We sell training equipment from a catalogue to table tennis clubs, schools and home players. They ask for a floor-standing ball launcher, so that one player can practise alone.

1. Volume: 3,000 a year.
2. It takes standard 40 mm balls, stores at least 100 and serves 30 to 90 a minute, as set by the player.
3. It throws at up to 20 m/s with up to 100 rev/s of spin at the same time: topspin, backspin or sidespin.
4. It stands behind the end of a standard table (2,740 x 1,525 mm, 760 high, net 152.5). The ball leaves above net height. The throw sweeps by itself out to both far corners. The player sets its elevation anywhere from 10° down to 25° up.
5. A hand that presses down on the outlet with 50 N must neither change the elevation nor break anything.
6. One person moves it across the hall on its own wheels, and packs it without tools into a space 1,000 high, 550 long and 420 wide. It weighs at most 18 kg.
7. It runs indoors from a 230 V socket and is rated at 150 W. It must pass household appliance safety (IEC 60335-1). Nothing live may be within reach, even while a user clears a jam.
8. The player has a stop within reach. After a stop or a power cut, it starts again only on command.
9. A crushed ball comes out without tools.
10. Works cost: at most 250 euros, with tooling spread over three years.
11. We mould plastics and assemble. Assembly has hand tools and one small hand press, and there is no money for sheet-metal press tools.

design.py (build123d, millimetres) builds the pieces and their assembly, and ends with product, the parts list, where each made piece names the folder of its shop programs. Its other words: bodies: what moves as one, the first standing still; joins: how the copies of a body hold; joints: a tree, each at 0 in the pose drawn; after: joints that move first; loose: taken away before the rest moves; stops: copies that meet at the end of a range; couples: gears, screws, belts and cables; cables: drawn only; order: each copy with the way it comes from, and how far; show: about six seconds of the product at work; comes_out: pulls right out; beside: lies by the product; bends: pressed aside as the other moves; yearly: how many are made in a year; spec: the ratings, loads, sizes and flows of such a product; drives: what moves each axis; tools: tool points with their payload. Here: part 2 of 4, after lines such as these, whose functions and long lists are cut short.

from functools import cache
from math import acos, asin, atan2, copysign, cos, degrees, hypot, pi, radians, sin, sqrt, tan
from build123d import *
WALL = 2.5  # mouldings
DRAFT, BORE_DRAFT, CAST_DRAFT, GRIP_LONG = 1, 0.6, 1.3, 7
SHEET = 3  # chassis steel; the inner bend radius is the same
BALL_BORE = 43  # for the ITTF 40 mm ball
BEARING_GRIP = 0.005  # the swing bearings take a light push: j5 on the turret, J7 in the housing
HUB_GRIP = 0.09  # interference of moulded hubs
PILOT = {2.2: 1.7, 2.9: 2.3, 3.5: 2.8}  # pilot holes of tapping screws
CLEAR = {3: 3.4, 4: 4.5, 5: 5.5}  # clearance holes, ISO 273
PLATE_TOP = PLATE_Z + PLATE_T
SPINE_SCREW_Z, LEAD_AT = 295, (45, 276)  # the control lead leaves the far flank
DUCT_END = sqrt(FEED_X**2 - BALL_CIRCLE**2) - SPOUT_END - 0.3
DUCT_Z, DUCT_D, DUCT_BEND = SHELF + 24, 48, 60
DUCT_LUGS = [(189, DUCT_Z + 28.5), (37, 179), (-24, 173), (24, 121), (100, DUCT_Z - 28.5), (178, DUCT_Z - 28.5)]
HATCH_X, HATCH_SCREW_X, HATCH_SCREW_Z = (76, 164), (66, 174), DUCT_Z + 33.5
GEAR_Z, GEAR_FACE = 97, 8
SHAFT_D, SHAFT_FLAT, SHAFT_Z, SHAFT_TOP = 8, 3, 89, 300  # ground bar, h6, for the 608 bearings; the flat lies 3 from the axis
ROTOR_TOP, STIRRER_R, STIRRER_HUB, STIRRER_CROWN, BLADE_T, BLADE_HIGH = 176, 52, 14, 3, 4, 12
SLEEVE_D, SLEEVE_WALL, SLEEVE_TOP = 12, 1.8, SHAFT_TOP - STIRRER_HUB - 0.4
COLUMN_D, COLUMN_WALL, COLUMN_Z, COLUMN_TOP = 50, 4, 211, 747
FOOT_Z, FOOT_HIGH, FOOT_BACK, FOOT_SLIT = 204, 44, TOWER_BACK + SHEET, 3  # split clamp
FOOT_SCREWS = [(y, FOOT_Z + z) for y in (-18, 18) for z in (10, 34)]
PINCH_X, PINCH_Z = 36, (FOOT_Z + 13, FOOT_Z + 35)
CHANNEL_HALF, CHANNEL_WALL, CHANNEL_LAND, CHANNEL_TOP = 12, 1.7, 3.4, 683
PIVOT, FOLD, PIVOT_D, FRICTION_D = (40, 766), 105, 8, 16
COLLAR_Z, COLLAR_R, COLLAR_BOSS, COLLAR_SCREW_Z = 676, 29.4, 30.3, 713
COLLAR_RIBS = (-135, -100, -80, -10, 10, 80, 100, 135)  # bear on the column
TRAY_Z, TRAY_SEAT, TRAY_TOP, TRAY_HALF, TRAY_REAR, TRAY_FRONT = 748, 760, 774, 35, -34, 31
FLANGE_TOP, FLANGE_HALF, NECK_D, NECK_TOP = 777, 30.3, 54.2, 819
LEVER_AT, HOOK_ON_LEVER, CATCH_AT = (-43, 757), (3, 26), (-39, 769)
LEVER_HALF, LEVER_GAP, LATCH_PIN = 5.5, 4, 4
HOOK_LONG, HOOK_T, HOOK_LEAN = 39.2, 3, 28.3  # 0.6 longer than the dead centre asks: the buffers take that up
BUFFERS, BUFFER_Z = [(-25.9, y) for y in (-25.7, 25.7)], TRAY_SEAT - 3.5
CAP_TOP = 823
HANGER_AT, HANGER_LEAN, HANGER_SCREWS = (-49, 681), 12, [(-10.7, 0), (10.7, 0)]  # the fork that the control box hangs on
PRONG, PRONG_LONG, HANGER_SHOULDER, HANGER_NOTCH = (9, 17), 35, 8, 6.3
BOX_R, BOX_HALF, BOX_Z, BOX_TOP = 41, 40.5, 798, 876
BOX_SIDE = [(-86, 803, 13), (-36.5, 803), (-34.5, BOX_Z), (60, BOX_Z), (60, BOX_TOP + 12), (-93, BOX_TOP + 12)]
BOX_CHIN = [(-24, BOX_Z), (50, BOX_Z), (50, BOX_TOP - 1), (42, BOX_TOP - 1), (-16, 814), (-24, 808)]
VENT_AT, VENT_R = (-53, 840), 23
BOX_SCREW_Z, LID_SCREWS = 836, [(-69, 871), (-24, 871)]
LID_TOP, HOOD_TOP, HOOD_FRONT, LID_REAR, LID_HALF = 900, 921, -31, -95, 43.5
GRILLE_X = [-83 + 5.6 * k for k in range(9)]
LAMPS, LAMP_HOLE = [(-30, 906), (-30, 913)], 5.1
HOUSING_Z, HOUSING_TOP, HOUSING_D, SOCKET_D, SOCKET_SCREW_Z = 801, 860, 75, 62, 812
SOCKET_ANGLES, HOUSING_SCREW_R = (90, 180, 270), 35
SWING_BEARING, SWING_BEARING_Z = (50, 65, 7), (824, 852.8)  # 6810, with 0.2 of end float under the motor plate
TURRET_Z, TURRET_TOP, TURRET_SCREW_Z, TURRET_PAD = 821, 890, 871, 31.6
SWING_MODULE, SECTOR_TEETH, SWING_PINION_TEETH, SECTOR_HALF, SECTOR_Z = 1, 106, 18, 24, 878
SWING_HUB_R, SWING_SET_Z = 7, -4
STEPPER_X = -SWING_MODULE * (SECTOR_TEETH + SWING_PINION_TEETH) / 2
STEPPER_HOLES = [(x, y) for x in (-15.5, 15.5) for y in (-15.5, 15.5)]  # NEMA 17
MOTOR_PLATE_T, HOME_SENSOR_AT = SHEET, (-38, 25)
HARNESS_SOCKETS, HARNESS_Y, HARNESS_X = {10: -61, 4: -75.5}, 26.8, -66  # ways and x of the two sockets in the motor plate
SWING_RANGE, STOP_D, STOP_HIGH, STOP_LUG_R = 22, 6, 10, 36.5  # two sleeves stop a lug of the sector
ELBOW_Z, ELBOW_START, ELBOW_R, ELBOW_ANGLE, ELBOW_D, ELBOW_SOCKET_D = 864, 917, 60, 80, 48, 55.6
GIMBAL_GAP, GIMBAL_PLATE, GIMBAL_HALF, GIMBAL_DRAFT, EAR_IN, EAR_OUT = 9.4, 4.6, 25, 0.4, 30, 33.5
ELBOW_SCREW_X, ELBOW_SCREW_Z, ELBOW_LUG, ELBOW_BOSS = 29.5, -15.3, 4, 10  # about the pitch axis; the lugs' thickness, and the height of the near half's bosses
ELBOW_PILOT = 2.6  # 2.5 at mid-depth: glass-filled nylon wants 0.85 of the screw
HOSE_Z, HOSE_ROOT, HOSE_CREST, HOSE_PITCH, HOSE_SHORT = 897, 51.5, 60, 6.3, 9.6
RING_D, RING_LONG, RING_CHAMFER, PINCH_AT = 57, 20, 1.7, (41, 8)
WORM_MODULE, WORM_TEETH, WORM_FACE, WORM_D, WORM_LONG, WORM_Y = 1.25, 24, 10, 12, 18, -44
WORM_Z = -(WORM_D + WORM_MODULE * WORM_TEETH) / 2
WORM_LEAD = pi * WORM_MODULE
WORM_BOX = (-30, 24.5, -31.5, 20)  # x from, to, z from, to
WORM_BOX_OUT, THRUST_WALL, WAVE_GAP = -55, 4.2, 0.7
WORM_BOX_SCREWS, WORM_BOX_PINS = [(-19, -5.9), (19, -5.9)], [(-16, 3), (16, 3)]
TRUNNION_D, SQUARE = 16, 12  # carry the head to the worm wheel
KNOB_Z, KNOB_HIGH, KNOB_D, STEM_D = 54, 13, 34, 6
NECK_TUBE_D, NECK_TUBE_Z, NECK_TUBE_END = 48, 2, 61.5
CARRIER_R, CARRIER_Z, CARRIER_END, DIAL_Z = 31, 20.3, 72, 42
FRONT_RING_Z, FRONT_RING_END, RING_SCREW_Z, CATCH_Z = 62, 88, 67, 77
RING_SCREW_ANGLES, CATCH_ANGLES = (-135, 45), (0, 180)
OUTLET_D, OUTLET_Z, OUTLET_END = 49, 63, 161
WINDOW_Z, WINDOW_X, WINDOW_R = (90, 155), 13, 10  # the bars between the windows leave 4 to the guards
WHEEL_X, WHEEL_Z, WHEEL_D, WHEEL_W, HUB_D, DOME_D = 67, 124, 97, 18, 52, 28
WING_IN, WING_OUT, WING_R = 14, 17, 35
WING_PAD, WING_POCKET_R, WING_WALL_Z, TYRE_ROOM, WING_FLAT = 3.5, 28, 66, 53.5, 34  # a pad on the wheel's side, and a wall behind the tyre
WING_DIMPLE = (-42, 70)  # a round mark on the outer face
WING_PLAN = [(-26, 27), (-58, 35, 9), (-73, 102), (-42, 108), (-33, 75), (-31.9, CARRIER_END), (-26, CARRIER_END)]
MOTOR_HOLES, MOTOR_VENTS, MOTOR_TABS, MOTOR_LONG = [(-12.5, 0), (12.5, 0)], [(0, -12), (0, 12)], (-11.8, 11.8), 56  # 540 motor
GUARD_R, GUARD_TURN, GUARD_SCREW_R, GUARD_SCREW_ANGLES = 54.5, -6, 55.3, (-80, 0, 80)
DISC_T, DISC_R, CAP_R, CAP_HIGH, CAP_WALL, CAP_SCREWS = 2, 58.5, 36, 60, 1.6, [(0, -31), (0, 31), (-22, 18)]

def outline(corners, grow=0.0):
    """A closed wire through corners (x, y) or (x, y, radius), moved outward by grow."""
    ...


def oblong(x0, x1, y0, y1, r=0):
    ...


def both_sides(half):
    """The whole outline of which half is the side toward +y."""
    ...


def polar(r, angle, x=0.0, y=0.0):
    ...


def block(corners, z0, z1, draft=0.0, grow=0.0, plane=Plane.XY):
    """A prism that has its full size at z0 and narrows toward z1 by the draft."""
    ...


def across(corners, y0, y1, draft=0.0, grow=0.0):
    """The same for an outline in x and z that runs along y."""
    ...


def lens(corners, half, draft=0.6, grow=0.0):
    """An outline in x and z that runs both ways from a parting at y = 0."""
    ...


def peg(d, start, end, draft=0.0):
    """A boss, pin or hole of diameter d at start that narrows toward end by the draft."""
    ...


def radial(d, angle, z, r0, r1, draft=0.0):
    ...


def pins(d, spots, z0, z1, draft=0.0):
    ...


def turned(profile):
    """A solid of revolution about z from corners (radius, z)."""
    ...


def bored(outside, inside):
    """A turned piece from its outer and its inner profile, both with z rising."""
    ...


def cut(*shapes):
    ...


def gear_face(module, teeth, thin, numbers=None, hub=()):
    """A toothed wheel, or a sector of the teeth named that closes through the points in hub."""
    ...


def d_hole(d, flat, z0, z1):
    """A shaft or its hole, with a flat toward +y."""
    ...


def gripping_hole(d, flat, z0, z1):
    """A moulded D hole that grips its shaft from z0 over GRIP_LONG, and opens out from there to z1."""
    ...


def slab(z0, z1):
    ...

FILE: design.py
def make_shaft_sleeve():
    """Under the stirring bar, it keeps the rotor down on its pin."""
    with BuildPart() as tube:
        with BuildSketch(Plane.XY.offset(ROTOR_TOP)):
            Circle(SLEEVE_D / 2)
            Circle(SLEEVE_D / 2 - SLEEVE_WALL, mode=Mode.SUBTRACT)
        extrude(amount=SLEEVE_TOP - ROTOR_TOP)
    return tube.part


def make_stirring_bar():
    """Two blades of 95 Shore A: they break up the heap, and bend aside at 3 N before they can wedge a ball."""
    with BuildPart() as bar:
        add(block(oblong(-STIRRER_R, STIRRER_R, -BLADE_T / 2, BLADE_T / 2, 1.9), STIRRER_CROWN, STIRRER_CROWN - BLADE_HIGH, DRAFT))
        add(peg(16, (0, 0, STIRRER_CROWN), (0, 0, -STIRRER_HUB), DRAFT))
        cut(d_hole(SHAFT_D - HUB_GRIP, SHAFT_FLAT, -STIRRER_HUB, 0), peg(CLEAR[3], (0, 0, 0), (0, 0, STIRRER_CROWN)))
    return bar.part


def duct_tube(d):
    top = DUCT_Z + DUCT_BEND
    bend = Solid.revolve(Face(Wire.make_circle(d / 2, Plane.XY.offset(top))), 90, Axis((DUCT_BEND, 0, top), (0, -1, 0)))
    return bend + peg(d, (DUCT_BEND, 0, DUCT_Z), (DUCT_END, 0, DUCT_Z)) + peg(d, (0, 0, top), (0, 0, FOOT_Z))


def duct_way(grow=0.0):
    """The way of the balls, with a lead-in at each end."""
    d = BALL_BORE + 2 * grow
    return [duct_tube(d), peg(d, (0, 0, FOOT_Z), (0, 0, COLUMN_Z), 4.2), peg(d + 2, (DUCT_END, 0, DUCT_Z), (DUCT_END - 6, 0, DUCT_Z), 10)]


def hatch_room(flare, play=0.0):
    """The upper half of the duct between the hatch's ends, which lean by flare."""
    (x0, x1), half = HATCH_X, DUCT_D / 2 + 1
    side = [(x0 + play, 0, 0), (x0 + play - flare, half, 0), (x1 - play + flare, half, 0), (x1 - play, 0, 0)]
    return block(both_sides(side), DUCT_Z, DUCT_Z + half)


def duct_half(side):
    """Half of the duct from the pan to the column; the half on +y takes the screws' threads."""
    with BuildPart() as half:
        add([duct_tube(DUCT_D), peg(DUCT_D - 0.4, (0, 0, FOOT_Z), (0, 0, COLUMN_Z))])
        add(peg(COLUMN_D - 0.4, (0, 0, FOOT_Z + 1), (0, 0, FOOT_Z + 3.5)))  # centres it in the column's foot
        add(across([(16, PLATE_TOP), (28, PLATE_TOP), (40, 124), (8, 144)], -2, 2))  # foot
        add([peg(11, (x, 0, z), (x, side * 3, z)) for x, z in DUCT_LUGS])
        if side > 0:
            add([peg(6.4, (x, 3, z), (x, 8, z), DRAFT) for x, z in DUCT_LUGS])
        else:
            for x in HATCH_SCREW_X:  # lugs with inserts for the hatch's screws
                add([across(oblong(x - 4, x + 4, DUCT_Z + 22, HATCH_SCREW_Z), 0, -3), peg(10.5, (x, 0, HATCH_SCREW_Z), (x, -7, HATCH_SCREW_Z), DRAFT)])
                cut(peg(5, (x, -7, HATCH_SCREW_Z), (x, 0, HATCH_SCREW_Z), BORE_DRAFT))
        cut(*duct_way(), hatch_room(0.3))
        cut(*[peg(PILOT[2.9] if side > 0 else 3.2, (x, side * 8, z), (x, 0, z), BORE_DRAFT * (side > 0)) for x, z in DUCT_LUGS])
        split(bisect_by=Plane.XZ, keep=Keep.BOTTOM if side > 0 else Keep.TOP)
    return half.part


def make_duct_near():
    return duct_half(-1)


def make_duct_far():
    return duct_half(1)


def make_duct_hatch():
    """Lifts off when its two thumb screws are slackened from the door's side, so that a broken ball can be taken out."""
    (x0, x1), (left, right), z = HATCH_X, HATCH_SCREW_X, HATCH_SCREW_Z
    root, clear, top = DUCT_Z + 23, DUCT_Z + 26, z + 7.5
    fin = [(left - 8, clear, 2), (x0 + 0.2, clear), (x0 + 0.2, root), (x1 - 0.2, root), (x1 - 0.2, clear), (right + 8, clear, 2), (right + 8, top, 6), (left - 8, top, 6)]
    with BuildPart() as hatch:
        add([duct_tube(DUCT_D) & hatch_room(-0.3, 0.2), across(fin, 0, WALL)])
        cut(duct_tube(BALL_BORE), *[across(oblong(x - 2.2, x + 2.2, root, z + 2.2, 2.1), 0, WALL) for x in HATCH_SCREW_X])
    return hatch.part


# ---------------------------------------------------------------- column

def foot_section():
    with BuildSketch() as section:
        Circle(COLUMN_D / 2 + 5)
        add(Face(outline([(FOOT_BACK, -25, 2), (-14, -25), (-14, 25), (FOOT_BACK, 25, 2)])))
        add(Face(outline(oblong(20, PINCH_X + 7, -9, 9, 2))))
        Circle(COLUMN_D / 2, mode=Mode.SUBTRACT)
        add(Face(outline(oblong(FOOT_BACK - 3, -COLUMN_D / 2 - 3, -9, 9, 2))), mode=Mode.SUBTRACT)  # way for the harness
    return section.sketch


def make_column_foot():
    with BuildPart() as foot:
        extrude(Pos(0, 0, FOOT_Z) * foot_section(), FOOT_HIGH)
        cut(block(oblong(20, 50, -FOOT_SLIT / 2, FOOT_SLIT / 2), FOOT_Z, FOOT_Z + FOOT_HIGH))
        for y, z in FOOT_SCREWS:
            cut(peg(5, (FOOT_BACK, y, z), (FOOT_BACK + 11, y, z)), peg(4.2, (FOOT_BACK, y, z), (FOOT_BACK + 14, y, z)))
        for z in PINCH_Z:
            cut(peg(CLEAR[5], (PINCH_X, 0, z), (PINCH_X, 10, z)), peg(5, (PINCH_X, 0, z), (PINCH_X, -10, z)))
    return foot.part


COLLAR_SCREW_ANGLES = (-90, 0, 90)
COLLAR_SCREW_HEIGHTS = (COLLAR_SCREW_Z, COLLAR_SCREW_Z + 3, COLLAR_SCREW_Z)


def make_column():
    with BuildPart() as column:
        with BuildSketch(Plane.XY.offset(COLUMN_Z)):
            Circle(COLUMN_D / 2)
            Circle(COLUMN_D / 2 - COLUMN_WALL, mode=Mode.SUBTRACT)
        extrude(amount=COLUMN_TOP - COLUMN_Z)
        cut(*[radial(4, a, z, 20, 26) for a, z in zip(COLLAR_SCREW_ANGLES, COLLAR_SCREW_HEIGHTS)])
    return column.part


def channel_section():
    half, wall = CHANNEL_HALF, CHANNEL_WALL
    side = [(FOOT_BACK, half, 2), (-34.5, half, 0), (-33.5, half - 0.5, 0), (-32.5, half, 0), (-29, half, 0), (-28, half - 0.5, 0), (-27, half, 0), (-20, half, 0), (-20, half - wall, 0), (FOOT_BACK + wall, half - wall, 0.5), (FOOT_BACK + wall, 4.5, 0), (FOOT_BACK + CHANNEL_LAND, 3, 0)]
    with BuildSketch() as section:
        add(Face(outline(both_sides(side))))
        Circle(COLUMN_D / 2 + 0.05, mode=Mode.SUBTRACT)
    return section.sketch


def make_cable_channel():
    foot = FOOT_Z + FOOT_HIGH
    with BuildPart() as channel:
        extrude(Pos(0, 0, foot) * channel_section(), CHANNEL_TOP - foot, dir=(0, 0, 1))
        cut(peg(3, (FOOT_BACK, 0, SPINE_SCREW_Z), (FOOT_BACK + CHANNEL_LAND, 0, SPINE_SCREW_Z)))
    return channel.part


# ---------------------------------------------------------------- fold and latch

SOCKET_X = 40  # upright barrel on the collar, for the post of the catching net
EAR_GAP = LEVER_HALF + 0.3
HANGER = Location(Plane((HANGER_AT[0], 0, HANGER_AT[1]), x_dir=(0, -1, 0), z_dir=(-cos(radians(HANGER_LEAN)), 0, -sin(radians(HANGER_LEAN)))))
HANGER_PILOT, HANGER_RIB, LUG_WALL = 8.5, 5.2, FOOT_BACK - 2.7


def collar_pockets():
    """The tray that takes the hinge flange, cored from above."""
    inner = FLANGE_HALF + 0.5
    well = block(oblong(TRAY_REAR + 3, TRAY_FRONT - 3, -inner, inner, 1), TRAY_Z + 3, TRAY_SEAT, -0.5) - peg(BALL_BORE + 9, (0, 0, TRAY_Z), (0, 0, TRAY_SEAT), 0.5)
    well -= [peg(11, (x, y, BUFFER_Z), (x, y, TRAY_Z), -DRAFT) - peg(5.5, (x, y, BUFFER_Z), (x, y, TRAY_Z + 3), DRAFT) for x, y in BUFFERS]
    return [well, block(oblong(-60, 60, -inner, inner), TRAY_SEAT, TRAY_TOP + 1, -0.5, 0.08) - block(oblong(-60, TRAY_REAR, -12, 12), TRAY_SEAT, TRAY_TOP + 1),
            block(oblong(TRAY_FRONT, 60, -inner + 0.05, inner - 0.05), TRAY_Z - 1, TRAY_SEAT, -0.5), block(oblong(-60, TRAY_REAR, -EAR_GAP, EAR_GAP), TRAY_Z - 1, TRAY_TOP + 1, -0.5),
            peg(BALL_BORE + 1.6, (0, 0, COLUMN_TOP), (0, 0, TRAY_SEAT), -0.5)]


def collar_sockets():
    """For the column, the cable channel, the harness and the net's post, and the hanger's seat, cored from below."""
    between = HANGER_SCREWS[1][0] - HANGER_RIB / 2
    ribs = [Rot(0, 0, a) * block(oblong(COLUMN_D / 2 + 0.02, COLLAR_R, -1, 1), COLLAR_Z + 3, COLUMN_TOP) for a in COLLAR_RIBS]
    return [peg(COLUMN_D + 0.45, (0, 0, COLUMN_TOP), (0, 0, COLLAR_Z), -0.5) - ribs,
            block(oblong(FOOT_BACK - 0.1, -15, -CHANNEL_HALF - 0.1, CHANNEL_HALF + 0.1), CHANNEL_TOP + 0.2, COLLAR_Z, -1),
            block(oblong(FOOT_BACK + 2, -COLLAR_R - 0.6, -9, 9, 3), CHANNEL_TOP, COLLAR_Z + 11),
            HANGER * block(oblong(-CHANNEL_HALF - 4, CHANNEL_HALF + 4, -8, 2.4), 0, 2) & block(oblong(HANGER_AT[0] - 0.5, 0, -20, 20), COLLAR_Z - 1, COLLAR_Z + 10),
            block(oblong(LUG_WALL - 2.5, LUG_WALL, -between, between), COLLAR_Z, COLLAR_Z + 10, BORE_DRAFT),
            peg(11, (SOCKET_X, 0, COLLAR_Z), (SOCKET_X, 0, COLLAR_Z + 33), 0.6)]


def collar_moulding():
    px, pz = PIVOT
    with BuildPart() as collar:
        add(Rot(0, 0, 135) * peg(2 * COLLAR_R, (0, 0, COLLAR_Z), (0, 0, TRAY_Z + 1)))
        add([radial(11, a, z, COLLAR_BOSS, 26, -DRAFT) for a, z in zip(COLLAR_SCREW_ANGLES, COLLAR_SCREW_HEIGHTS)])
        wave = [(2, 738, 0), (14, 724, 12), (9, 706, 14), (-4, 696, 7), (1, 683, 0)]  # a raised line on each side
        add(across(wave + [(x + 1.4, z, r) for x, z, r in reversed(wave)], -35, 35) & peg(2 * COLLAR_R + 1, (0, 0, COLLAR_Z), (0, 0, TRAY_Z)))
        add(lens([(TRAY_REAR, TRAY_Z), (TRAY_FRONT + 3, TRAY_Z), (px + 10.5, pz - 1, 8), (px + 6, TRAY_TOP, 5.5), (TRAY_REAR, TRAY_TOP)], TRAY_HALF - 0.7))
        for s in (-1, 1):  # a raised face that sweeps down toward the pivot
            add(across([(TRAY_REAR + 0.6, 762), (0, 761, 120), (TRAY_FRONT + 1, TRAY_Z + 2), (px + 9.3, pz - 1, 7), (px + 5.4, TRAY_TOP - 0.6, 4.8), (TRAY_REAR + 0.6, TRAY_TOP - 0.6)], s * (TRAY_HALF - 1), s * TRAY_HALF))
        add(lens([(-48.5, TRAY_Z, 3), (TRAY_REAR + 1, TRAY_Z), (TRAY_REAR + 1, 762), (-48.5, 762, 5)], EAR_GAP + 4.4))  # ears of the latch lever
        add(lens([(-28, 712), (-36.1, 715), (-36.1, 722), (-28, 730)], 1.5))  # the lever's stop
        add([lens(oblong(x, -20, COLLAR_Z, COLLAR_Z + 10), half) for x, half in ((LUG_WALL, CHANNEL_HALF + 3), (HANGER_AT[0] - 0.5, HANGER_SCREWS[1][0] + HANGER_RIB / 2))])
        add([peg(18, (SOCKET_X, 0, COLLAR_Z), (SOCKET_X, 0, COLLAR_Z + 33)), across(oblong(27, SOCKET_X - 4, COLLAR_Z, COLLAR_Z + 33), -2, 2)])
        cut(*collar_pockets(), *collar_sockets())
        cut(*[radial(CLEAR[4], a, z, 20, COLLAR_BOSS) for a, z in zip(COLLAR_SCREW_ANGLES, COLLAR_SCREW_HEIGHTS)])
        cut(peg(PIVOT_D + 0.1, (px, -40, pz), (px, 40, pz)), peg(LATCH_PIN - 0.05, (LEVER_AT[0], -12, LEVER_AT[1]), (LEVER_AT[0], 12, LEVER_AT[1])))
    return collar.part


def make_collar():
    with BuildPart() as collar:
        add(collar_moulding())
        cut(*[HANGER * hole for hole in pins(PILOT[2.9], HANGER_SCREWS, 1, -HANGER_PILOT)])
    return collar.part


def hanger_flat():
    """A fork: the shut latch lever lies in its notch, and the control box rests on its shoulders."""
    inner, outer = PRONG
    side = [(5, -18, 3), (outer, -4, 3), (outer, PRONG_LONG, 3), (inner, PRONG_LONG, 3), (inner, HANGER_SHOULDER, 0), (HANGER_NOTCH, HANGER_SHOULDER, 0), (HANGER_NOTCH, -1, 1.5)]
    with BuildSketch() as flat:
        add(Face(outline(side + [(-x, y, r) for x, y, r in reversed(side)])))
        with Locations(HANGER_SCREWS):
            Circle(1.6, mode=Mode.SUBTRACT)
    return flat.sketch


def make_box_hanger():
    with BuildPart() as hanger:
        extrude(hanger_flat(), SHEET, dir=(0, 0, 1))
    return hanger.part


def neck_radius(z):
    return NECK_D / 2 - (z - FLANGE_TOP) * tan(radians(BORE_DRAFT))


def flange_moulding():
    px, pz = PIVOT
    deck, rear = FLANGE_TOP - 3.5, TRAY_REAR + 2
    heel = [(29.5, deck + 1), (29.5, TRAY_SEAT), (px - 6.5, TRAY_SEAT), (px - 3, pz - 8.4), (px + 2.3, pz - 8.6), (px + 16.4, pz - 4.83), (px + 16.7, deck + 1)]  # meets the collar when folded
    with BuildPart() as flange:
        add(block(oblong(rear, TRAY_FRONT, -FLANGE_HALF, FLANGE_HALF, 2), FLANGE_TOP, TRAY_SEAT, 0.6))
        for x0, x1 in ((px - 7.4, px - 4.2), (px + 4.2, px + 7.6), (px + 13.5, px + 17)):  # two webs beside the pin take the squeeze of the pivot springs; the third gives the heel its full width
            add(across(heel, 2 - FLANGE_HALF, FLANGE_HALF - 2) & block(oblong(x0, x1, -FLANGE_HALF, FLANGE_HALF), deck, pz - 10, 0.6))
        cut(block(oblong(rear + 3, px - 7.4, 3 - FLANGE_HALF, FLANGE_HALF - 3, 2), TRAY_SEAT, deck, 0.6))
        add(peg(BALL_BORE + 8, (0, 0, deck), (0, 0, TRAY_SEAT), 0.6))
        add(pins(8.4, BUFFERS, deck, TRAY_SEAT, BORE_DRAFT))  # press the buffers
        cut(*pins(3.6, BUFFERS, TRAY_SEAT, deck, BORE_DRAFT))
        add(block(oblong(rear, px + 17, -FLANGE_HALF, FLANGE_HALF, 2), FLANGE_TOP, deck, 0.6))
        for y, thick in ((FLANGE_HALF - 2.2, 4), (2.2 - FLANGE_HALF, 4), (-9, 3.6), (9, 3.6)):  # knuckles
            add(across(heel, y - 3, y + 3) & block(oblong(20, 70, y - thick / 2, y + thick / 2), deck, pz - 10, 0.6))
        for s in (-1, 1):  # lands of the friction washers
            cut(across(oblong(px - 8.5, px + 8.5, deck, pz + 8.3), s * (FLANGE_HALF - 0.2), s * FLANGE_HALF))
        for s in (-1, 1):  # lugs of the catch pin
            add(block(oblong(-45, rear + 1, s * LEVER_GAP / 2, s * (LEVER_HALF + 0.5)), FLANGE_TOP, CATCH_AT[1] - 5.5, 0.6) & across([(-44.8, FLANGE_TOP), (-44.5, CATCH_AT[1] - 5.5, 5), (-20, CATCH_AT[1] - 5.5), (-20, FLANGE_TOP)], -9, 9))
        cut(block(oblong(rear - 1, rear + 4, -LEVER_GAP / 2, LEVER_GAP / 2), FLANGE_TOP, TRAY_SEAT, -0.6))  # room for the hook
        add(peg(NECK_D, (0, 0, FLANGE_TOP), (0, 0, NECK_TOP), BORE_DRAFT))
        cut(peg(BALL_BORE + 2, (0, 0, deck), (0, 0, NECK_TOP), -BORE_DRAFT), peg(BALL_BORE + 2, (0, 0, deck), (0, 0, TRAY_SEAT), -2))
    return flange.part


def make_hinge_flange():
    px, pz = PIVOT
    with BuildPart() as flange:
        add(flange_moulding())
        cut(peg(PIVOT_D + 0.1, (px, -40, pz), (px, 40, pz)), peg(LATCH_PIN - 0.03, (CATCH_AT[0], -9, CATCH_AT[1]), (CATCH_AT[0], 9, CATCH_AT[1])))
        cut(*[radial(4.1, a, SOCKET_SCREW_Z, 20, 30) for a in SOCKET_ANGLES])
    return flange.part


PIN_HALF, PIN_THREAD = TRAY_HALF - 0.6, 11.5  # it ends short of the cheeks, so that its screws squeeze them


def make_pivot_pin():
    r, half = PIVOT_D / 2, PIN_HALF
    with BuildPart() as pin:
        add(turned([(0, -half), (r - 0.4, -half), (r, 0.4 - half), (r, half - 0.4), (r - 0.4, half), (0, half)]))
        for s in (-1, 1):
            cut(peg(5, (0, 0, s * half), (0, 0, s * (half - PIN_THREAD))), peg(4.2, (0, 0, s * half), (0, 0, s * (half - PIN_THREAD - 3))))
    return pin.part


def lever_channel():
    """The room for the hook between the lever's cheeks."""
    room = across([(-12, -8), (40, -8), (40, 67.9), (19.2, 67.5), (9.3, 57.5, 60), (0, 38), (-12, 36)], -4, 4)
    return room & block(oblong(-LEVER_GAP / 2, LEVER_GAP / 2, -10, 80), -13, 41, -0.5, -0.05, Plane.YZ)


def make_latch_lever():
    """Drawn open, about its pivot."""
    with BuildPart() as lever:
        add(lens([(-4.6, -5, 4.5), (5.4, -5, 4.5), (8.6, 28, 30), (12, 50, 30), (22, 64), (28, 68, 2), (21, 73, 4), (7, 59.5, 60), (-8.5, 26, 60)], LEVER_HALF))
        cut(lever_channel())
        cut(peg(LATCH_PIN + 0.1, (0, -8, 0), (0, 8, 0)), peg(LATCH_PIN - 0.05, (HOOK_ON_LEVER[0], -8, HOOK_ON_LEVER[1]), (HOOK_ON_LEVER[0], 8, HOOK_ON_LEVER[1])))
    return lever.part


def hook_outline():
    """The eye lies at the origin, the catch pin's seat on +y."""
    seat = HOOK_LONG
    return Face(outline([(-4.8, -4.8, 4.7), (4.8, -4.8, 4.7), (4.8, 4, 4), (1.5, 14, 10), (-2.1, seat - 9, 10), (-2.1, seat + 2.05, 2.05), (2.1, seat + 2.05, 2.05), (2.1, seat - 1, 0.5), (5.4, seat - 1, 1), (5.4, seat + 5.6, 5), (-6.2, seat + 5.6, 5.5), (-6.6, seat - 12, 20), (-4.8, 10, 20)]))


def make_latch_hook():
    with BuildPart() as hook:
        with BuildSketch():
            add(hook_outline())
            Circle(LATCH_PIN / 2 + 0.1, mode=Mode.SUBTRACT)
        extrude(amount=HOOK_T)
    return hook.part


def cap_body(inset):
    rear, half = TRAY_REAR + 3, FLANGE_HALF - 0.6
    plan = block([(rear, -half, 27), (70, -half), (70, half), (rear, half, 27)], TRAY_SEAT, CAP_TOP + 5, 0.6, -inset)
    return plan & across([(-60, TRAY_SEAT - 9), (80, TRAY_SEAT - 9), (80, CAP_TOP), (-3, CAP_TOP, 5), (-60, 775)], -40, 40, grow=-inset)


def cap_front():
    """What the folded hinge flange takes."""
    return across([(30, TRAY_SEAT - 1), (30.2, 770), (35, 775), (48, CAP_TOP + 1), (90, CAP_TOP + 1), (90, TRAY_SEAT - 1)], -40, 40)


def hook_slot():
    return block(oblong(-28, -8, -2.2, 2.2), CAP_TOP + 1, TRAY_SEAT - 9, -BORE_DRAFT)


def make_joint_cap():
    """Closes the column while the top is folded."""
    with BuildPart() as cap:
        add(cap_body(0))
        cut(cap_body(2), cap_front(), hook_slot())
        add((peg(BALL_BORE + 0.8, (0, 0, TRAY_SEAT - 8), (0, 0, CAP_TOP), -BORE_DRAFT) - peg(BALL_BORE - 2, (0, 0, TRAY_SEAT - 8), (0, 0, CAP_TOP), BORE_DRAFT) - hook_slot()) & (cap_body(1) + slab(TRAY_SEAT - 8, TRAY_SEAT + 1)))  # spigot
    return cap.part


# ---------------------------------------------------------------- swing unit

def housing_profiles():
    """The bore is relieved between the two seats, where the box's screws break through."""
    r, socket, seat = HOUSING_D / 2, SOCKET_D / 2, SWING_BEARING[1] / 2
    mouth, root, lip = neck_radius(HOUSING_Z) + 0.13, neck_radius(NECK_TOP) + 0.13, NECK_TOP + 1.5
    low, high = SWING_BEARING_Z[0] + SWING_BEARING[2] + 1, SWING_BEARING_Z[1] - 3
    return ([(socket - 0.5, HOUSING_Z), (socket, HOUSING_Z + 0.5), (socket, NECK_TOP - 1), (r - 0.5, NECK_TOP - 1), (r, NECK_TOP - 0.5), (r, HOUSING_TOP - 0.3), (r - 0.3, HOUSING_TOP)],
            [(mouth + 0.5, HOUSING_Z), (mouth, HOUSING_Z + 0.5), (root, NECK_TOP), (24.5, NECK_TOP), (24.5, lip), (seat - 2, lip), (seat - 2, SWING_BEARING_Z[0]), (seat, SWING_BEARING_Z[0]),
             (seat, low), (seat + 0.3, low + 1.5), (seat + 0.3, high - 1.5), (seat, high), (seat, HOUSING_TOP - 0.4), (seat + 0.4, HOUSING_TOP)])


def make_swing_housing():
    with BuildPart() as housing:
        add(bored(*housing_profiles()))
        cut(*[radial(4, a, SOCKET_SCREW_Z, 20, 33) for a in SOCKET_ANGLES], *[radial(3, a, BOX_SCREW_Z, 30, 40) for a in (-90, 90)])
        cut(*pins(3, HOUSING_SCREWS, HOUSING_TOP, HOUSING_TOP - 8), *pins(2.5, HOUSING_SCREWS, HOUSING_TOP, HOUSING_TOP - 10))
    return housing.part


HOUSING_SCREWS = [polar(HOUSING_SCREW_R, 90 * k - 45) for k in range(4)]  # the first two carry the stops


def turret_profiles():
    r, bore, low, high = (SWING_BEARING[0] + BEARING_GRIP) / 2, BALL_BORE / 2, SWING_BEARING_Z[0] + SWING_BEARING[2], SWING_BEARING_Z[1]
    return ([(r - 0.5, TURRET_Z), (r, TURRET_Z + 0.5), (r, low), (r + 2, low), (r + 2, high), (r, high), (r, TURRET_TOP - 0.5), (r - 0.5, TURRET_TOP)],
            [(bore + 1.5, TURRET_Z), (bore, TURRET_Z + 4), (bore, TURRET_TOP)])


def make_turret():
    with BuildPart() as turret:
        add(bored(*turret_profiles()))
        cut(*[radial(3, a, TURRET_SCREW_Z, 20, 26) for a in (-90, 90)])
    return turret.part


HOME_SENSOR_SCREW = (HOME_SENSOR_AT[0] - 7, HOME_SENSOR_AT[1])


def socket_plan(ways, x=0.0, y=0.0):
    """The outline of a connector with two rows at 3 mm pitch."""
    half = 0.75 * ways + 0.5
    return oblong(x - half, x + half, y - 4.2, y + 4.2)


def motor_plate_flat():
    with BuildSketch() as flat:
        Circle(HOUSING_D / 2 + 0.3)
        add(Face(outline([(-15, -32), (-15, 34.5), (-84, 34.5, 3), (-84, -22, 3), (-58, -32, 3)])))
        add([Face(outline(socket_plan(ways, x, HARNESS_Y))) for ways, x in HARNESS_SOCKETS.items()], mode=Mode.SUBTRACT)
        for d, spots in ((SWING_BEARING[1] - 4, [(0, 0)]), (22.2, [(STEPPER_X, 0)]), (3.2, [(STEPPER_X + x, y) for x, y in STEPPER_HOLES])):
            with Locations(spots):
                Circle(d / 2, mode=Mode.SUBTRACT)
    return flat.sketch


def make_motor_plate():
    with BuildPart() as plate:
        extrude(Pos(0, 0, HOUSING_TOP) * motor_plate_flat(), MOTOR_PLATE_T)
        for d, spots in ((3, [HOME_SENSOR_SCREW]), (3.2, HOUSING_SCREWS)):
            cut(*pins(d, spots, HOUSING_TOP, HOUSING_TOP + MOTOR_PLATE_T))
    return plate.part


def make_swing_sector():
    top, foot, hub = SECTOR_Z + GEAR_FACE, ELBOW_Z + 2, ELBOW_SOCKET_D / 2 + 3
    count = round(SECTOR_HALF * SECTOR_TEETH / 360)
    lug = 45 - SWING_RANGE - degrees(asin(STOP_D / 2 / HOUSING_SCREW_R))
    numbers = list(range(SECTOR_TEETH // 2 - count, SECTOR_TEETH // 2 + count + 1))
    with BuildPart() as sector:
        add(Solid.extrude(gear_face(SWING_MODULE, SECTOR_TEETH, 0.08, numbers, [polar(hub - 1.5, 212), polar(hub - 1.5, 148)]), (0, 0, GEAR_FACE)).moved(Pos(0, 0, SECTOR_Z)))
        cut(block([polar(hub + 1, 155), polar(48, 157.5), polar(49, 180), polar(48, 202.5), polar(hub + 1, 205), polar(hub + 1, 180)], top, SECTOR_Z + 3, 2))
        add(block([polar(hub - 1, -lug), polar(STOP_LUG_R, -lug), (STOP_LUG_R, -3), (STOP_LUG_R, 3), polar(STOP_LUG_R, lug), polar(hub - 1, lug)], SECTOR_Z, foot, BORE_DRAFT))
        cut(block(oblong(hub + 0.2, STOP_LUG_R - 2.8, -6.5, 6.5), foot, SECTOR_Z - 2.5, BORE_DRAFT))
        add([peg(2 * hub, (0, 0, SECTOR_Z), (0, 0, z), 0.6) for z in (top, foot)])
        add([block(oblong(-4.5, 4.5, s * (hub - 2), s * (TURRET_PAD + 0.05)), SECTOR_Z, foot, BORE_DRAFT) for s in (-1, 1)])
        cut(peg(ELBOW_SOCKET_D + 0.25, (0, 0, foot), (0, 0, top), -BORE_DRAFT), *[radial(3.2, a, TURRET_SCREW_Z, 20, 35) for a in (-90, 90)])
    return sector.part


SWING_BORE = 5.02  # slides on the stepper's shaft


def make_swing_pinion():
    foot = 2 * SWING_SET_Z
    with BuildPart() as pinion:
        add([Solid.extrude(gear_face(SWING_MODULE, SWING_PINION_TEETH, 0.08), (0, 0, GEAR_FACE)), peg(2 * SWING_HUB_R, (0, 0, 0), (0, 0, foot))])
        cut(peg(SWING_BORE, (0, 0, foot), (0, 0, GEAR_FACE)), radial(3, 90, SWING_SET_Z, 0, SWING_HUB_R))
    return pinion.part


def round_nose(r, rear, z0, z1, grow=0.0):
    """A prism that is round toward +x about the swing axis."""
    return block([(rear, -r), (r, -r, r), (r, r, r), (rear, r)], z0, z1, grow=grow)


@cache
def box_body(inset):
    body = lens(BOX_SIDE, BOX_HALF - inset, DRAFT, -inset)
    body = body.fillet(4.5 - inset, [e for e in body.edges() if abs(e.center().Y) > BOX_HALF - 3 and e.center().X < -40 and e.center().Z < BOX_TOP])
    return body & round_nose(BOX_R, -120, BOX_Z - 5, BOX_TOP + 20, -inset)


def box_openings():
    """In the floor, for the neck and the harness."""
    return [peg(NECK_D + 0.2, (0, 0, BOX_Z - 1), (0, 0, BOX_Z + 4)), block(oblong(20, 37.5, -4, 9, 3), BOX_Z - 1, BOX_Z + 4)]


def swing_box_half(side):
    (vx, vz), skin = VENT_AT, side * BOX_HALF
    with BuildPart() as half:
        add(box_body(0) & slab(BOX_Z - 1, BOX_TOP))
        add(round_nose(BOX_R + 1.2, -30, BOX_Z - 5, BOX_TOP) & lens(BOX_CHIN, 45, DRAFT))
        add(Solid.make_cone(VENT_R, 3, 1.9, Plane((vx, skin, vz), z_dir=(0, side, 0))))
        cut(box_body(WALL), *box_openings())
        add(peg(8, (0, side * HOUSING_D / 2, BOX_SCREW_Z), (0, side * (BOX_R + 1.3), BOX_SCREW_Z)))
        with BuildSketch(Plane.XZ.offset(-skin)) as slots:
            with Locations(VENT_AT):
                with PolarLocations(13, 6):
                    SlotOverall(12, 1.8)
        extrude(slots.sketch, 4, both=True, mode=Mode.SUBTRACT)
        cut(peg(CLEAR[3], (0, 0, BOX_SCREW_Z), (0, side * 45, BOX_SCREW_Z)), *[peg(2.5, (x, 0, z), (x, side * 45, z)) for x, z in LID_SCREWS])
        split(bisect_by=Plane.XZ, keep=Keep.BOTTOM if side > 0 else Keep.TOP)
    return half.part


def make_swing_box_near():
    return swing_box_half(-1)


def make_swing_box_far():
    return swing_box_half(1)


@cache
def lid_body(inset):
    body = block([(LID_REAR, -LID_HALF, 7), (LID_HALF, -LID_HALF, LID_HALF - 0.5), (LID_HALF, LID_HALF, LID_HALF - 0.5), (LID_REAR, LID_HALF, 7)], BOX_TOP, HOOD_TOP + 1, DRAFT, -inset)
    body &= across([(LID_REAR - 3, BOX_TOP - 9), (60, BOX_TOP - 9), (60, LID_TOP), (HOOD_FRONT + 0.4, LID_TOP), (HOOD_FRONT, HOOD_TOP, 5), (LID_REAR + 8, HOOD_TOP, 16), (LID_REAR - 3, HOOD_TOP - 26)], -50, 50, grow=-inset)
    crest = [e for e in body.edges() if min(v.Z for v in e.vertices()) > BOX_TOP + 10 and abs(e.center().Y) > 25 and e.center().X < HOOD_FRONT + 1 or min(v.Z for v in e.vertices()) > LID_TOP - 4 and e.center().X > HOOD_FRONT + 1]
    return body.fillet(4 - inset, crest)


def grille_slots(side, reach=LID_HALF + 2):
    return [across(oblong(x - 0.8, x + 0.8, BOX_TOP + 9, HOOD_TOP - (13 if k == 0 else 8 if k == 1 else 6), 0.7), side * (LID_HALF - 4), side * reach) for k, x in enumerate(GRILLE_X)]


TAB_IN, TAB_OUT = 33.4, BOX_HALF - WALL - 0.15


def make_swing_lid():
    with BuildPart() as lid:
        add(lid_body(0))
        cut(lid_body(WALL))
        for s in (-1, 1):
            for x, z in LID_SCREWS:  # tabs for the side screws
                add(block(oblong(x - 2.6, x + 2.6, s * TAB_IN, s * TAB_OUT), z - 3.5, (HOOD_TOP if x < HOOD_FRONT else LID_TOP) - 2, -BORE_DRAFT))
                cut(peg(PILOT[2.2], (x, s * 30, z), (x, s * 40, z)))
            cut(*grille_slots(s))
        cut(peg(HOSE_CREST + 1, (0, 0, LID_TOP - 3), (0, 0, LID_TOP + 1)) - block(oblong(-50, HOOD_FRONT + 0.4, -50, 50), LID_TOP - 3, LID_TOP + 1), block(oblong(25, 38, -5, 5, 3), LID_TOP - 4, LID_TOP + 1))
        cut(*[peg(LAMP_HOLE, (HOOD_FRONT - 4, y, z), (HOOD_FRONT + 2, y, z)) for y, z in LAMPS])
    return lid.part


# ---------------------------------------------------------------- elbow, hose and pitch

def on_elbow(angle):
    """The place on the elbow's centre line after it has turned by angle; z runs along it."""
    return Pos(ELBOW_R, 0, ELBOW_START) * Rot(0, angle, 0) * Pos(-ELBOW_R, 0, 0)


GIMBAL = on_elbow(ELBOW_ANGLE) * Pos(0, 0, GIMBAL_GAP)


def elbow_tube(d, angle=ELBOW_ANGLE):
    bend = Solid.revolve(Face(Wire.make_circle(d / 2, Plane.XY.offset(ELBOW_START))), angle, Axis((ELBOW_R, 0, ELBOW_START), (0, 1, 0)))
    return bend + peg(d, (0, 0, TURRET_TOP), (0, 0, ELBOW_START))


def ear_outline(side):
    """The far ear is narrow: a driver passes it on the way to the worm box's screws."""
    back = -GIMBAL_GAP - 1
    return [(-22, back), (22, back), (22, 9, 5), (0, 13, 20), (-22, 9, 5)] if side < 0 else [(-15, back), (15, back), (10, 11, 9), (-10, 11, 9)]


def elbow_socket(d, top):
    return turned([(0, ELBOW_Z), (d / 2, ELBOW_Z), (d / 2, top), (d / 2 - 6, top + 1.5), (0, top + 1.5)])


def elbow_way(grow=0.0):
    """The socket for the turret, and the way of the balls."""
    d = BALL_BORE + 2 * grow
    return [elbow_tube(d), elbow_socket(SWING_BEARING[0] + 0.15 + 2 * grow, TURRET_TOP + grow), GIMBAL * peg(d - 0.8, (0, 0, -GIMBAL_GAP - 5), (0, 0, 0), -10)]


def under_ear(side):
    """The room of the pitch ring, up to the middle of the ear and of the plate that carries it."""
    return GIMBAL * across(oblong(-GIMBAL_HALF, GIMBAL_HALF, -GIMBAL_GAP - 2, 20), 0, side * (EAR_IN + EAR_OUT) / 2)


def elbow_tongues(play):
    """They line up the bores of the halves."""
    walls = [s * (BALL_BORE + ELBOW_D) / 4 for s in (-1, 1)]
    sections = [Face(Plane.XY.offset(ELBOW_START) * outline(oblong(x - 0.4, x + 0.4, 0, 0.8), play)) for x in walls]
    return [Solid.revolve(section, ELBOW_ANGLE - 12 + 3 * play, Axis((ELBOW_R, 0, ELBOW_START), (0, 1, 0))) for section in sections]

def elbow_half(side):
    """The halves are screwed together at the top, and held by the sector's hub and the turret's screws at the foot."""
    lug, reach, z = ELBOW_LUG if side > 0 else -ELBOW_BOSS, ELBOW_SCREW_X + 3.2, ELBOW_SCREW_Z
    plates = [Plane.XZ.offset(-side * y) * outline(oblong(-GIMBAL_HALF - more, GIMBAL_HALF + more, -GIMBAL_GAP - GIMBAL_PLATE - more, -GIMBAL_GAP - more)) for y, more in ((0, GIMBAL_DRAFT), (EAR_OUT, 0))]
    with BuildPart() as half:
        add([elbow_tube(ELBOW_D, ELBOW_ANGLE - 0.8), elbow_socket(ELBOW_SOCKET_D, TURRET_TOP + 2.5)])
        add([GIMBAL * Solid.make_loft(plates, ruled=True), GIMBAL * across(ear_outline(side), side * EAR_IN, side * EAR_OUT)])
        add(GIMBAL * across(oblong(-reach, reach, z - 3.2, z + 3.2, 3.1), 0, side * ELBOW_LUG, DRAFT))
        if side < 0:
            add([GIMBAL * peg(5.8, (x, 0, z), (x, lug, z), DRAFT) for x in (-ELBOW_SCREW_X, ELBOW_SCREW_X)])
            add(GIMBAL * across(oblong(-ELBOW_SCREW_X, ELBOW_SCREW_X, z - 1.2, z + 1.8), 0, lug, DRAFT))
        cut(*elbow_way())
        cut(radial(3.2, side * 90, TURRET_SCREW_Z, 20, 30), GIMBAL * peg(TRUNNION_D + 0.25 if side < 0 else 8.2, (0, side * 28, 0), (0, side * 40, 0)))
        cut(*[GIMBAL * peg(3.2 if side > 0 else ELBOW_PILOT, (x, lug, z), (x, 0, z), BORE_DRAFT * (side < 0)) for x in (-ELBOW_SCREW_X, ELBOW_SCREW_X)])
        if side < 0:
            cut(*[GIMBAL * peg(d, (x, -28, at), (x, -40, at)) for d, spots in ((3.2, WORM_BOX_SCREWS), (4.1, WORM_BOX_PINS)) for x, at in spots])
        split(bisect_by=Plane.XZ, keep=Keep.BOTTOM if side > 0 else Keep.TOP)
        add(elbow_tongues(0.1 * (side > 0)), mode=Mode.SUBTRACT if side > 0 else Mode.ADD)
    return half.part


def make_elbow_near():
    return elbow_half(-1)


def make_elbow_far():
    return elbow_half(1)


def make_hose():
    """Corrugated sleeve over the elbow; it is squeezed on the inside of the bend, and ends against the elbow's lugs."""
    straight, bent = ELBOW_START - HOSE_Z, radians(ELBOW_ANGLE - HOSE_SHORT) * ELBOW_R
    count = 2 * round((straight + bent) / HOSE_PITCH)
    runs = [(straight + bent) * k / count - straight for k in range(count + 1)]
    places = [Pos(0, 0, ELBOW_START + s) if s < 0 else on_elbow(degrees(s / ELBOW_R)) * Rot(0, HOSE_SHORT * s / bent, 0) for s in runs]
    with BuildPart() as hose:
        for inset, mode in ((0, Mode.ADD), (1.2, Mode.SUBTRACT)):
            rings = [at * Wire.make_circle((HOSE_CREST if k % 2 else HOSE_ROOT) / 2 - inset) for k, at in enumerate(places)]
            add([Solid.make_loft(pair, ruled=True) for pair in zip(rings, rings[1:])], mode=mode)
    return hose.part


def ring_bore(top=RING_LONG + 5):
    """The bore and the slit."""
    return [peg(NECK_TUBE_D + 0.04, (0, 0, -10), (0, 0, top)), block(oblong(20, 55, -1, 1), -1, top, -BORE_DRAFT)]


def make_pitch_ring():
    (lug_x, lug_z), r, wheel = PINCH_AT, RING_D / 2, WORM_Y + WORM_FACE / 2
    square, end = oblong(-SQUARE / 2, SQUARE / 2, -SQUARE / 2, SQUARE / 2, 1.3), wheel - WORM_FACE
    with BuildPart() as ring:
        add(turned([(0, 0), (r - RING_CHAMFER, 0), (r, RING_CHAMFER), (r, RING_LONG - RING_CHAMFER), (r - RING_CHAMFER, RING_LONG), (0, RING_LONG)]))
        add(lens([(26, 0.2), (lug_x + 8, 0.2, 4), (lug_x + 8, 2 * lug_z, 4), (26, 2 * lug_z)], 5.4))
        add(lens([(-28.4, RING_LONG - 1), (-24.6, RING_LONG - 1), (-24.6, RING_LONG + 3.5), (-28, RING_LONG + 3.5)], 2) & peg(55.4, (0, 0, 0), (0, 0, 30)))  # stops the roll
        for s in (-1, 1):
            add(peg(TRUNNION_D + 1.2 - 0.6 * s, (0, s * 22, 0), (0, s * (EAR_IN - 0.2), 0), DRAFT))
        add([peg(8, (0, 26, 0), (0, EAR_OUT + 0.2, 0)), peg(TRUNNION_D + 0.1, (0, -26, 0), (0, wheel, 0), BORE_DRAFT)])  # trunnions
        add([across(square, wheel, end + 1, BORE_DRAFT), across(square, end + 1, end, 30, -0.1)])  # for the worm wheel, with a lead-in
        cut(*ring_bore(), peg(PILOT[3.5], (0, EAR_OUT + 0.2, 0), (0, 20, 0), BORE_DRAFT), peg(7, (0, end, 0), (0, -20, 0), BORE_DRAFT))
        cut(peg(CLEAR[4], (lug_x, -8, lug_z), (lug_x, 8, lug_z)), peg(7.6, (lug_x, -4.4, lug_z), (lug_x, -8, lug_z)))
    return ring.part


def worm_box_plan(inset):
    x0, x1, z0, z1 = WORM_BOX
    return oblong(x0 + inset, x1 - inset, z0 + inset, z1 - inset, 3 - inset)


def worm_journals():
    return peg(STEM_D + 0.2, (-40, WORM_Y, WORM_Z), (40, WORM_Y, WORM_Z))


def thrust_pads(floor):
    """The worm's shoulders bear on them."""
    x0, x1, z0, _ = WORM_BOX
    return [across(oblong(*ends, z0 + 1, WORM_Z + 8), WORM_Y, floor, -BORE_DRAFT) for ends in ((x0 + 1, x0 + THRUST_WALL), (x1 - THRUST_WALL, x1 - 1))]


def make_worm_tray():
    floor = -EAR_OUT - WALL
    with BuildPart() as tray:
        add(across(worm_box_plan(0), WORM_Y, -EAR_OUT, DRAFT))
        cut(across(worm_box_plan(2.2), WORM_Y, floor, DRAFT))
        add([peg(TRUNNION_D + 5, (0, floor, 0), (0, WORM_Y + WORM_FACE / 2 + 0.2, 0), DRAFT), *thrust_pads(floor)])
        add([peg(4, (x, -EAR_OUT, z), (x, 2.5 - EAR_OUT, z), 3) for x, z in WORM_BOX_PINS])  # they clock it on the ear
        cut(worm_journals(), peg(TRUNNION_D + 0.4, (0, -EAR_OUT, 0), (0, WORM_Y, 0)), *[peg(3.2, (x, -EAR_OUT, z), (x, floor, z)) for x, z in WORM_BOX_SCREWS])
    return tray.part


def worm_cover_body(inset):
    x0, x1, z0, z1 = WORM_BOX
    side = block([(WORM_Y + 9, z0 - 0.3), (WORM_BOX_OUT, z0 + 0.3, 6), (WORM_BOX_OUT, z1 - 0.3, 9), (WORM_Y + 9, z1 + 0.3)], x0 - 5, x1 + 5, grow=-inset, plane=Plane.YZ)
    return side & across(oblong(x0, x1, z0 - 5, z1 + 5), WORM_Y, WORM_BOX_OUT - 1, DRAFT, -inset)


def make_worm_cover():
    inside = WORM_BOX_OUT + 2.2
    with BuildPart() as cover:
        add(worm_cover_body(0))
        cut(worm_cover_body(2.2))
        add([peg(5.6, (x, -EAR_OUT - WALL, z), (x, inside - 1, z), -0.6) for x, z in WORM_BOX_SCREWS])
        x, z = WORM_BOX_SCREWS[1]
        add(across(oblong(x, WORM_BOX[1] - 1, z - 2, z + 2), WORM_Y, inside - 1, -BORE_DRAFT))  # ties the boss to the wall
        add([peg(TRUNNION_D + 4, (0, WORM_Y - WORM_FACE / 2 - 0.2, 0), (0, inside - 1, 0), -DRAFT), *[pad & worm_cover_body(1.5) for pad in thrust_pads(inside - 1)]])
        cut(worm_journals(), peg(TRUNNION_D + 0.4, (0, WORM_Y - 4, 0), (0, inside, 0), DRAFT), *[peg(PILOT[2.9], (x, -EAR_OUT - WALL, z), (x, inside, z), BORE_DRAFT) for x, z in WORM_BOX_SCREWS])
    return cover.part


WORM_ENDS = (-WORM_BOX[1] + THRUST_WALL + WAVE_GAP, -WORM_BOX[0] - THRUST_WALL - 0.08)  # its shoulders: a wave washer at the foot presses it the way that the head's weight does
WORM_FOOT, WORM_COLLAR = -WORM_BOX[1], WORM_ENDS[0] + 2
WORM_GROOVE = 0.9  # width at the root
WORM_TOP, WORM_FLAT, WORM_RELIEF = KNOB_Z + KNOB_HIGH - 3, 2, WORM_LONG / 2 + 8
WORM_TIP, WORM_ROOT, WORM_NECK = WORM_D / 2 + WORM_MODULE, WORM_D / 2 - 1.25 * WORM_MODULE, 4.3


def worm_profile():
    (low, high), stem, half = WORM_ENDS, STEM_D / 2, WORM_LONG / 2
    return [(stem - 0.3, WORM_FOOT), (stem, WORM_FOOT + 0.3), (stem, low), (WORM_TIP, low), (WORM_TIP, WORM_COLLAR), (WORM_NECK, WORM_COLLAR), (WORM_NECK, -half), (WORM_TIP, -half), (WORM_TIP, half),
            (WORM_NECK, half), (WORM_NECK, WORM_RELIEF), (WORM_TIP, WORM_RELIEF), (WORM_TIP, high), (stem, high), (stem, WORM_TOP - 0.5), (stem - 0.5, WORM_TOP)]


def make_worm():
    """One start, right hand, 5.9 degrees of lead: it locks itself. The stem's end has a flat for the knob."""
    tip, root = WORM_TIP, WORM_ROOT
    flank = (tip + 0.2 - root) * tan(radians(20))
    groove = Face(Plane.XZ * outline([(root, -WORM_GROOVE / 2), (tip + 0.2, -WORM_GROOVE / 2 - flank), (tip + 0.2, WORM_GROOVE / 2 + flank), (root, WORM_GROOVE / 2)]))
    one_turn = Solid.sweep(groove, Edge.make_helix(WORM_LEAD, WORM_LEAD, root), is_frenet=True)
    with BuildPart() as worm:
        add(turned([(0, WORM_FOOT), *worm_profile(), (0, WORM_TOP)]))
        for k in range(-3, 3):
            cut(Pos(0, 0, k * WORM_LEAD) * one_turn)
        cut(block(oblong(-4, 4, WORM_FLAT, 4), KNOB_Z, WORM_TOP))
    return worm.part


WORM_HELIX = degrees(atan2(WORM_MODULE, WORM_D))
WHEEL_TWIST = degrees(WORM_FACE * tan(radians(WORM_HELIX)) / (WORM_MODULE * WORM_TEETH / 2))


def make_worm_wheel():
    half = SQUARE / 2 + 0.03
    with BuildPart() as wheel:
        add(Solid.extrude_linear_with_rotation(gear_face(WORM_MODULE, WORM_TEETH, 0.08), (0, 0, 0), (0, 0, WORM_FACE), WHEEL_TWIST))
        cut(block(oblong(-half, half, -half, half), 0, WORM_FACE))
    return wheel.part


def knob_body(inset):
    lobes = [(*polar(KNOB_D / 2 + (3.4 if k % 2 else -3.2), 30 * k), 4.2) for k in range(12)]
    body = block(lobes, 0, KNOB_HIGH - inset, DRAFT, -inset)
    return body if inset else body.fillet(1.5, body.edges().group_by(Axis.Z)[-1])


def make_pitch_knob():
    with BuildPart() as knob:
        add(knob_body(0))
        cut(knob_body(WALL))
        add(peg(11, (0, 0, 0), (0, 0, KNOB_HIGH - 1), -DRAFT))
        cut(gripping_hole(STEM_D, WORM_FLAT, WORM_TOP - KNOB_Z, 0))
    return knob.part


# ---------------------------------------------------------------- head

NECK_FLANGE_Z, CARRIER_BORE = NECK_TUBE_END - 3, NECK_TUBE_D + 0.1


def neck_tube_profiles():
    r, bore = NECK_TUBE_D / 2, BALL_BORE / 2
    return ([(r - 0.4, NECK_TUBE_Z), (r, NECK_TUBE_Z + 0.4), (r, NECK_FLANGE_Z), (r + 2.5, NECK_FLANGE_Z), (r + 2.5, NECK_TUBE_END)],
            [(bore + 1.5, NECK_TUBE_Z), (bore, NECK_TUBE_Z + 4), (bore, NECK_TUBE_END)])


def make_neck_tube():
    with BuildPart() as tube:
        add(bored(*neck_tube_profiles()))
    return tube.part


def carrier_room():
    """Cored from the front: six ribs, which are bored afterwards, bear on the neck tube."""
    skin, thrust = CARRIER_R - 2.9, NECK_FLANGE_Z - 0.2
    room = peg(2 * skin, (0, 0, CARRIER_END), (0, 0, CARRIER_Z + 3), CAST_DRAFT) - block(oblong(-40, 5, -40, 40), CARRIER_Z + 6.8, CARRIER_Z, -CAST_DRAFT)
    room -= [Rot(0, 0, 60 * k + 55) * block(oblong(20, CARRIER_R, -1, 1), thrust, CARRIER_Z, -CAST_DRAFT) for k in range(6)]
    room -= block(oblong(-5, 5, 20, CARRIER_R), DIAL_Z + 6, CARRIER_Z, -CAST_DRAFT)  # behind the dial's boss
    return room + peg(CARRIER_BORE - 0.5, (0, 0, thrust + 1), (0, 0, CARRIER_Z - 1), BORE_DRAFT)


def roll_slot():
    """The ring's lug runs in it, a quarter turn each way; cored from behind."""
    fan = block([(0, 0), polar(45, 85.3), (-45, 45), (-45, -45), polar(45, -85.3)], CARRIER_Z, CARRIER_Z + 3.8)
    return fan & peg(56.2, (0, 0, CARRIER_Z), (0, 0, CARRIER_Z + 4))


def on_wing(x, y, inward=0.0):
    """The point of the wing on -x that lies at x and y from its wheel's centre; inward is measured from its outer face."""
    return -WHEEL_X - x, inward - WING_OUT, WHEEL_Z - y


def wing():
    """The wing on -x; the other is the same, half a turn round."""
    thick, top, back = WING_OUT - WING_IN, WING_PAD - WING_IN, WING_WALL_Z
    tyre = [polar(TYRE_ROOM, a, -WHEEL_X, WHEEL_Z) for a in (-88.6, -73, -57)]
    outside = [(-26, 27.6), (-58, 35.1, 8.9), (*tyre[0], 2), (*tyre[1], 40), (*tyre[2], 1.5), (-32.6, CARRIER_END), (-26, CARRIER_END)]
    inside = [(-26, back + 1), (-34, back + 1, 2), (-39, back + 6.5, 1.5), (-51, back + 2, 20), (-61.6, back, 2), (-55.2, 38, 6), (-26, 31)]
    with BuildPart() as part:
        add([across(WING_PLAN, -WING_IN, -WING_OUT), peg(2 * WING_R, on_wing(0, 0), on_wing(0, 0, thick))])
        add([across(WING_PLAN, -WING_IN, top, 3) & block(oblong(-90, 0, -20, 20), back + 1, WHEEL_Z), peg(2 * WING_R, on_wing(0, 0, thick), on_wing(0, 0, thick + WING_PAD), 3)])
        cut(peg(2 * WING_POCKET_R, on_wing(0, 0, thick), on_wing(0, 0, thick + WING_PAD), -6))
        add([peg(7, on_wing(x, y, thick), on_wing(x, y, thick + WING_PAD), 3) for x, y in CAP_SCREWS])
        cut(block(oblong(-WHEEL_X - WING_R - 1, -WHEEL_X - WING_FLAT, -20, 0), WHEEL_Z - 10, WHEEL_Z + 10))  # a flat for the gate
        add(across(outside + inside, -WING_IN, 0, 2.5))  # rim and wall close a box against the barrel
        add(Solid.make_loft([Plane.XZ.offset(y) * outline(oblong(-CARRIER_R - out, -22, WING_PLAN[0][1] - drop, CARRIER_END)) for y, out, drop in ((0, 0.6, 0.3), (WING_OUT, 1.4, 0))], ruled=True))  # root
        cut(*[peg(d, on_wing(x, y), on_wing(x, y, thick)) for d, spots in ((13.1, [(0, 0)]), (CLEAR[3], MOTOR_HOLES), (6, MOTOR_VENTS)) for x, y in spots])
        x, z = WING_DIMPLE
        cut(peg(5, (x, -WING_OUT, z), (x, 0.5 - WING_OUT, z), 20))
    return part.part


DIAL_SEAT = 36
CAP_THREADS = [[turn * Pos(on_wing(x, y, inward)) for inward in (0, 7)] for turn in (Rot(0, 0, 0), Rot(0, 0, 180)) for x, y in CAP_SCREWS]


def carrier_casting():
    """Aluminium: a wheel on its wing rings at 155 Hz, above its 9000 rpm, and the wings draw off the motors' heat."""
    with BuildPart() as carrier:
        add(peg(2 * CARRIER_R, (0, 0, CARRIER_Z), (0, 0, CARRIER_END)))
        add([wing(), Rot(0, 0, 180) * wing(), radial(13.4, 90, DIAL_Z, DIAL_SEAT, 26, -2)])
        cut(carrier_room(), roll_slot(), radial(4.8, 90, DIAL_Z, DIAL_SEAT, 20, 2))
    return carrier.part


def make_head_carrier():
    with BuildPart() as carrier:
        add(carrier_casting())
        cut(peg(CARRIER_BORE, (0, 0, CARRIER_Z), (0, 0, CARRIER_END)), radial(6, 90, DIAL_Z, DIAL_SEAT, 20))
        cut(*[radial(CLEAR[3], a, RING_SCREW_Z, 20, 33) for a in RING_SCREW_ANGLES], *[peg(3, start.position, end.position) for start, end in CAP_THREADS])
    return carrier.part


def front_ring_profiles():
    way, bore, spigot = BALL_BORE / 2 + 0.5, OUTLET_D / 2 + 0.03, CARRIER_R - 3.2
    return ([(spigot - 0.5, FRONT_RING_Z), (spigot, FRONT_RING_Z + 0.5), (spigot, CARRIER_END), (CARRIER_R, CARRIER_END), (CARRIER_R, FRONT_RING_END - 6), (CARRIER_R - 4, FRONT_RING_END)],
            [(way, FRONT_RING_Z), (way, OUTLET_Z), (bore, OUTLET_Z), (bore, FRONT_RING_END - 0.4), (bore + 0.4, FRONT_RING_END)])


def make_front_ring():
    with BuildPart() as ring:
        add(bored(*front_ring_profiles()))
        cut(*[radial(3, a, RING_SCREW_Z, 20, 35) for a in RING_SCREW_ANGLES], *[radial(5, a, CATCH_Z, 20, 35) for a in CATCH_ANGLES])
    return ring.part


def outlet_profiles():
    r, bore = OUTLET_D / 2, BALL_BORE / 2
    return ([(r - 0.4, OUTLET_Z), (r, OUTLET_Z + 0.4), (r, OUTLET_END - 0.5), (r - 0.5, OUTLET_END)],
            [(bore + 0.8, OUTLET_Z), (bore, OUTLET_Z + 2), (bore, OUTLET_END - 0.5), (bore + 0.5, OUTLET_END)])


def make_outlet_tube():
    with BuildPart() as tube:
        add(bored(*outlet_profiles()))
        for s in (-1, 1):  # windows for the wheels
            cut(across([(s * WINDOW_X, WINDOW_Z[0], WINDOW_R), (s * 30, WINDOW_Z[0]), (s * 30, WINDOW_Z[1]), (s * WINDOW_X, WINDOW_Z[1], WINDOW_R)], -30, 30))
        cut(*[radial(5.1, a, CATCH_Z, 20, 30) for a in CATCH_ANGLES])
    return tube.part


# The pieces round a wheel lie about its centre, the motor toward +z and the guard toward +x.

GUARD_SCREWS = [polar(GUARD_SCREW_R, a + GUARD_TURN) for a in GUARD_SCREW_ANGLES]


def outer_half():
    return Rot(0, 0, GUARD_TURN) * block(oblong(0, 70, -70, 70), -30, 30)
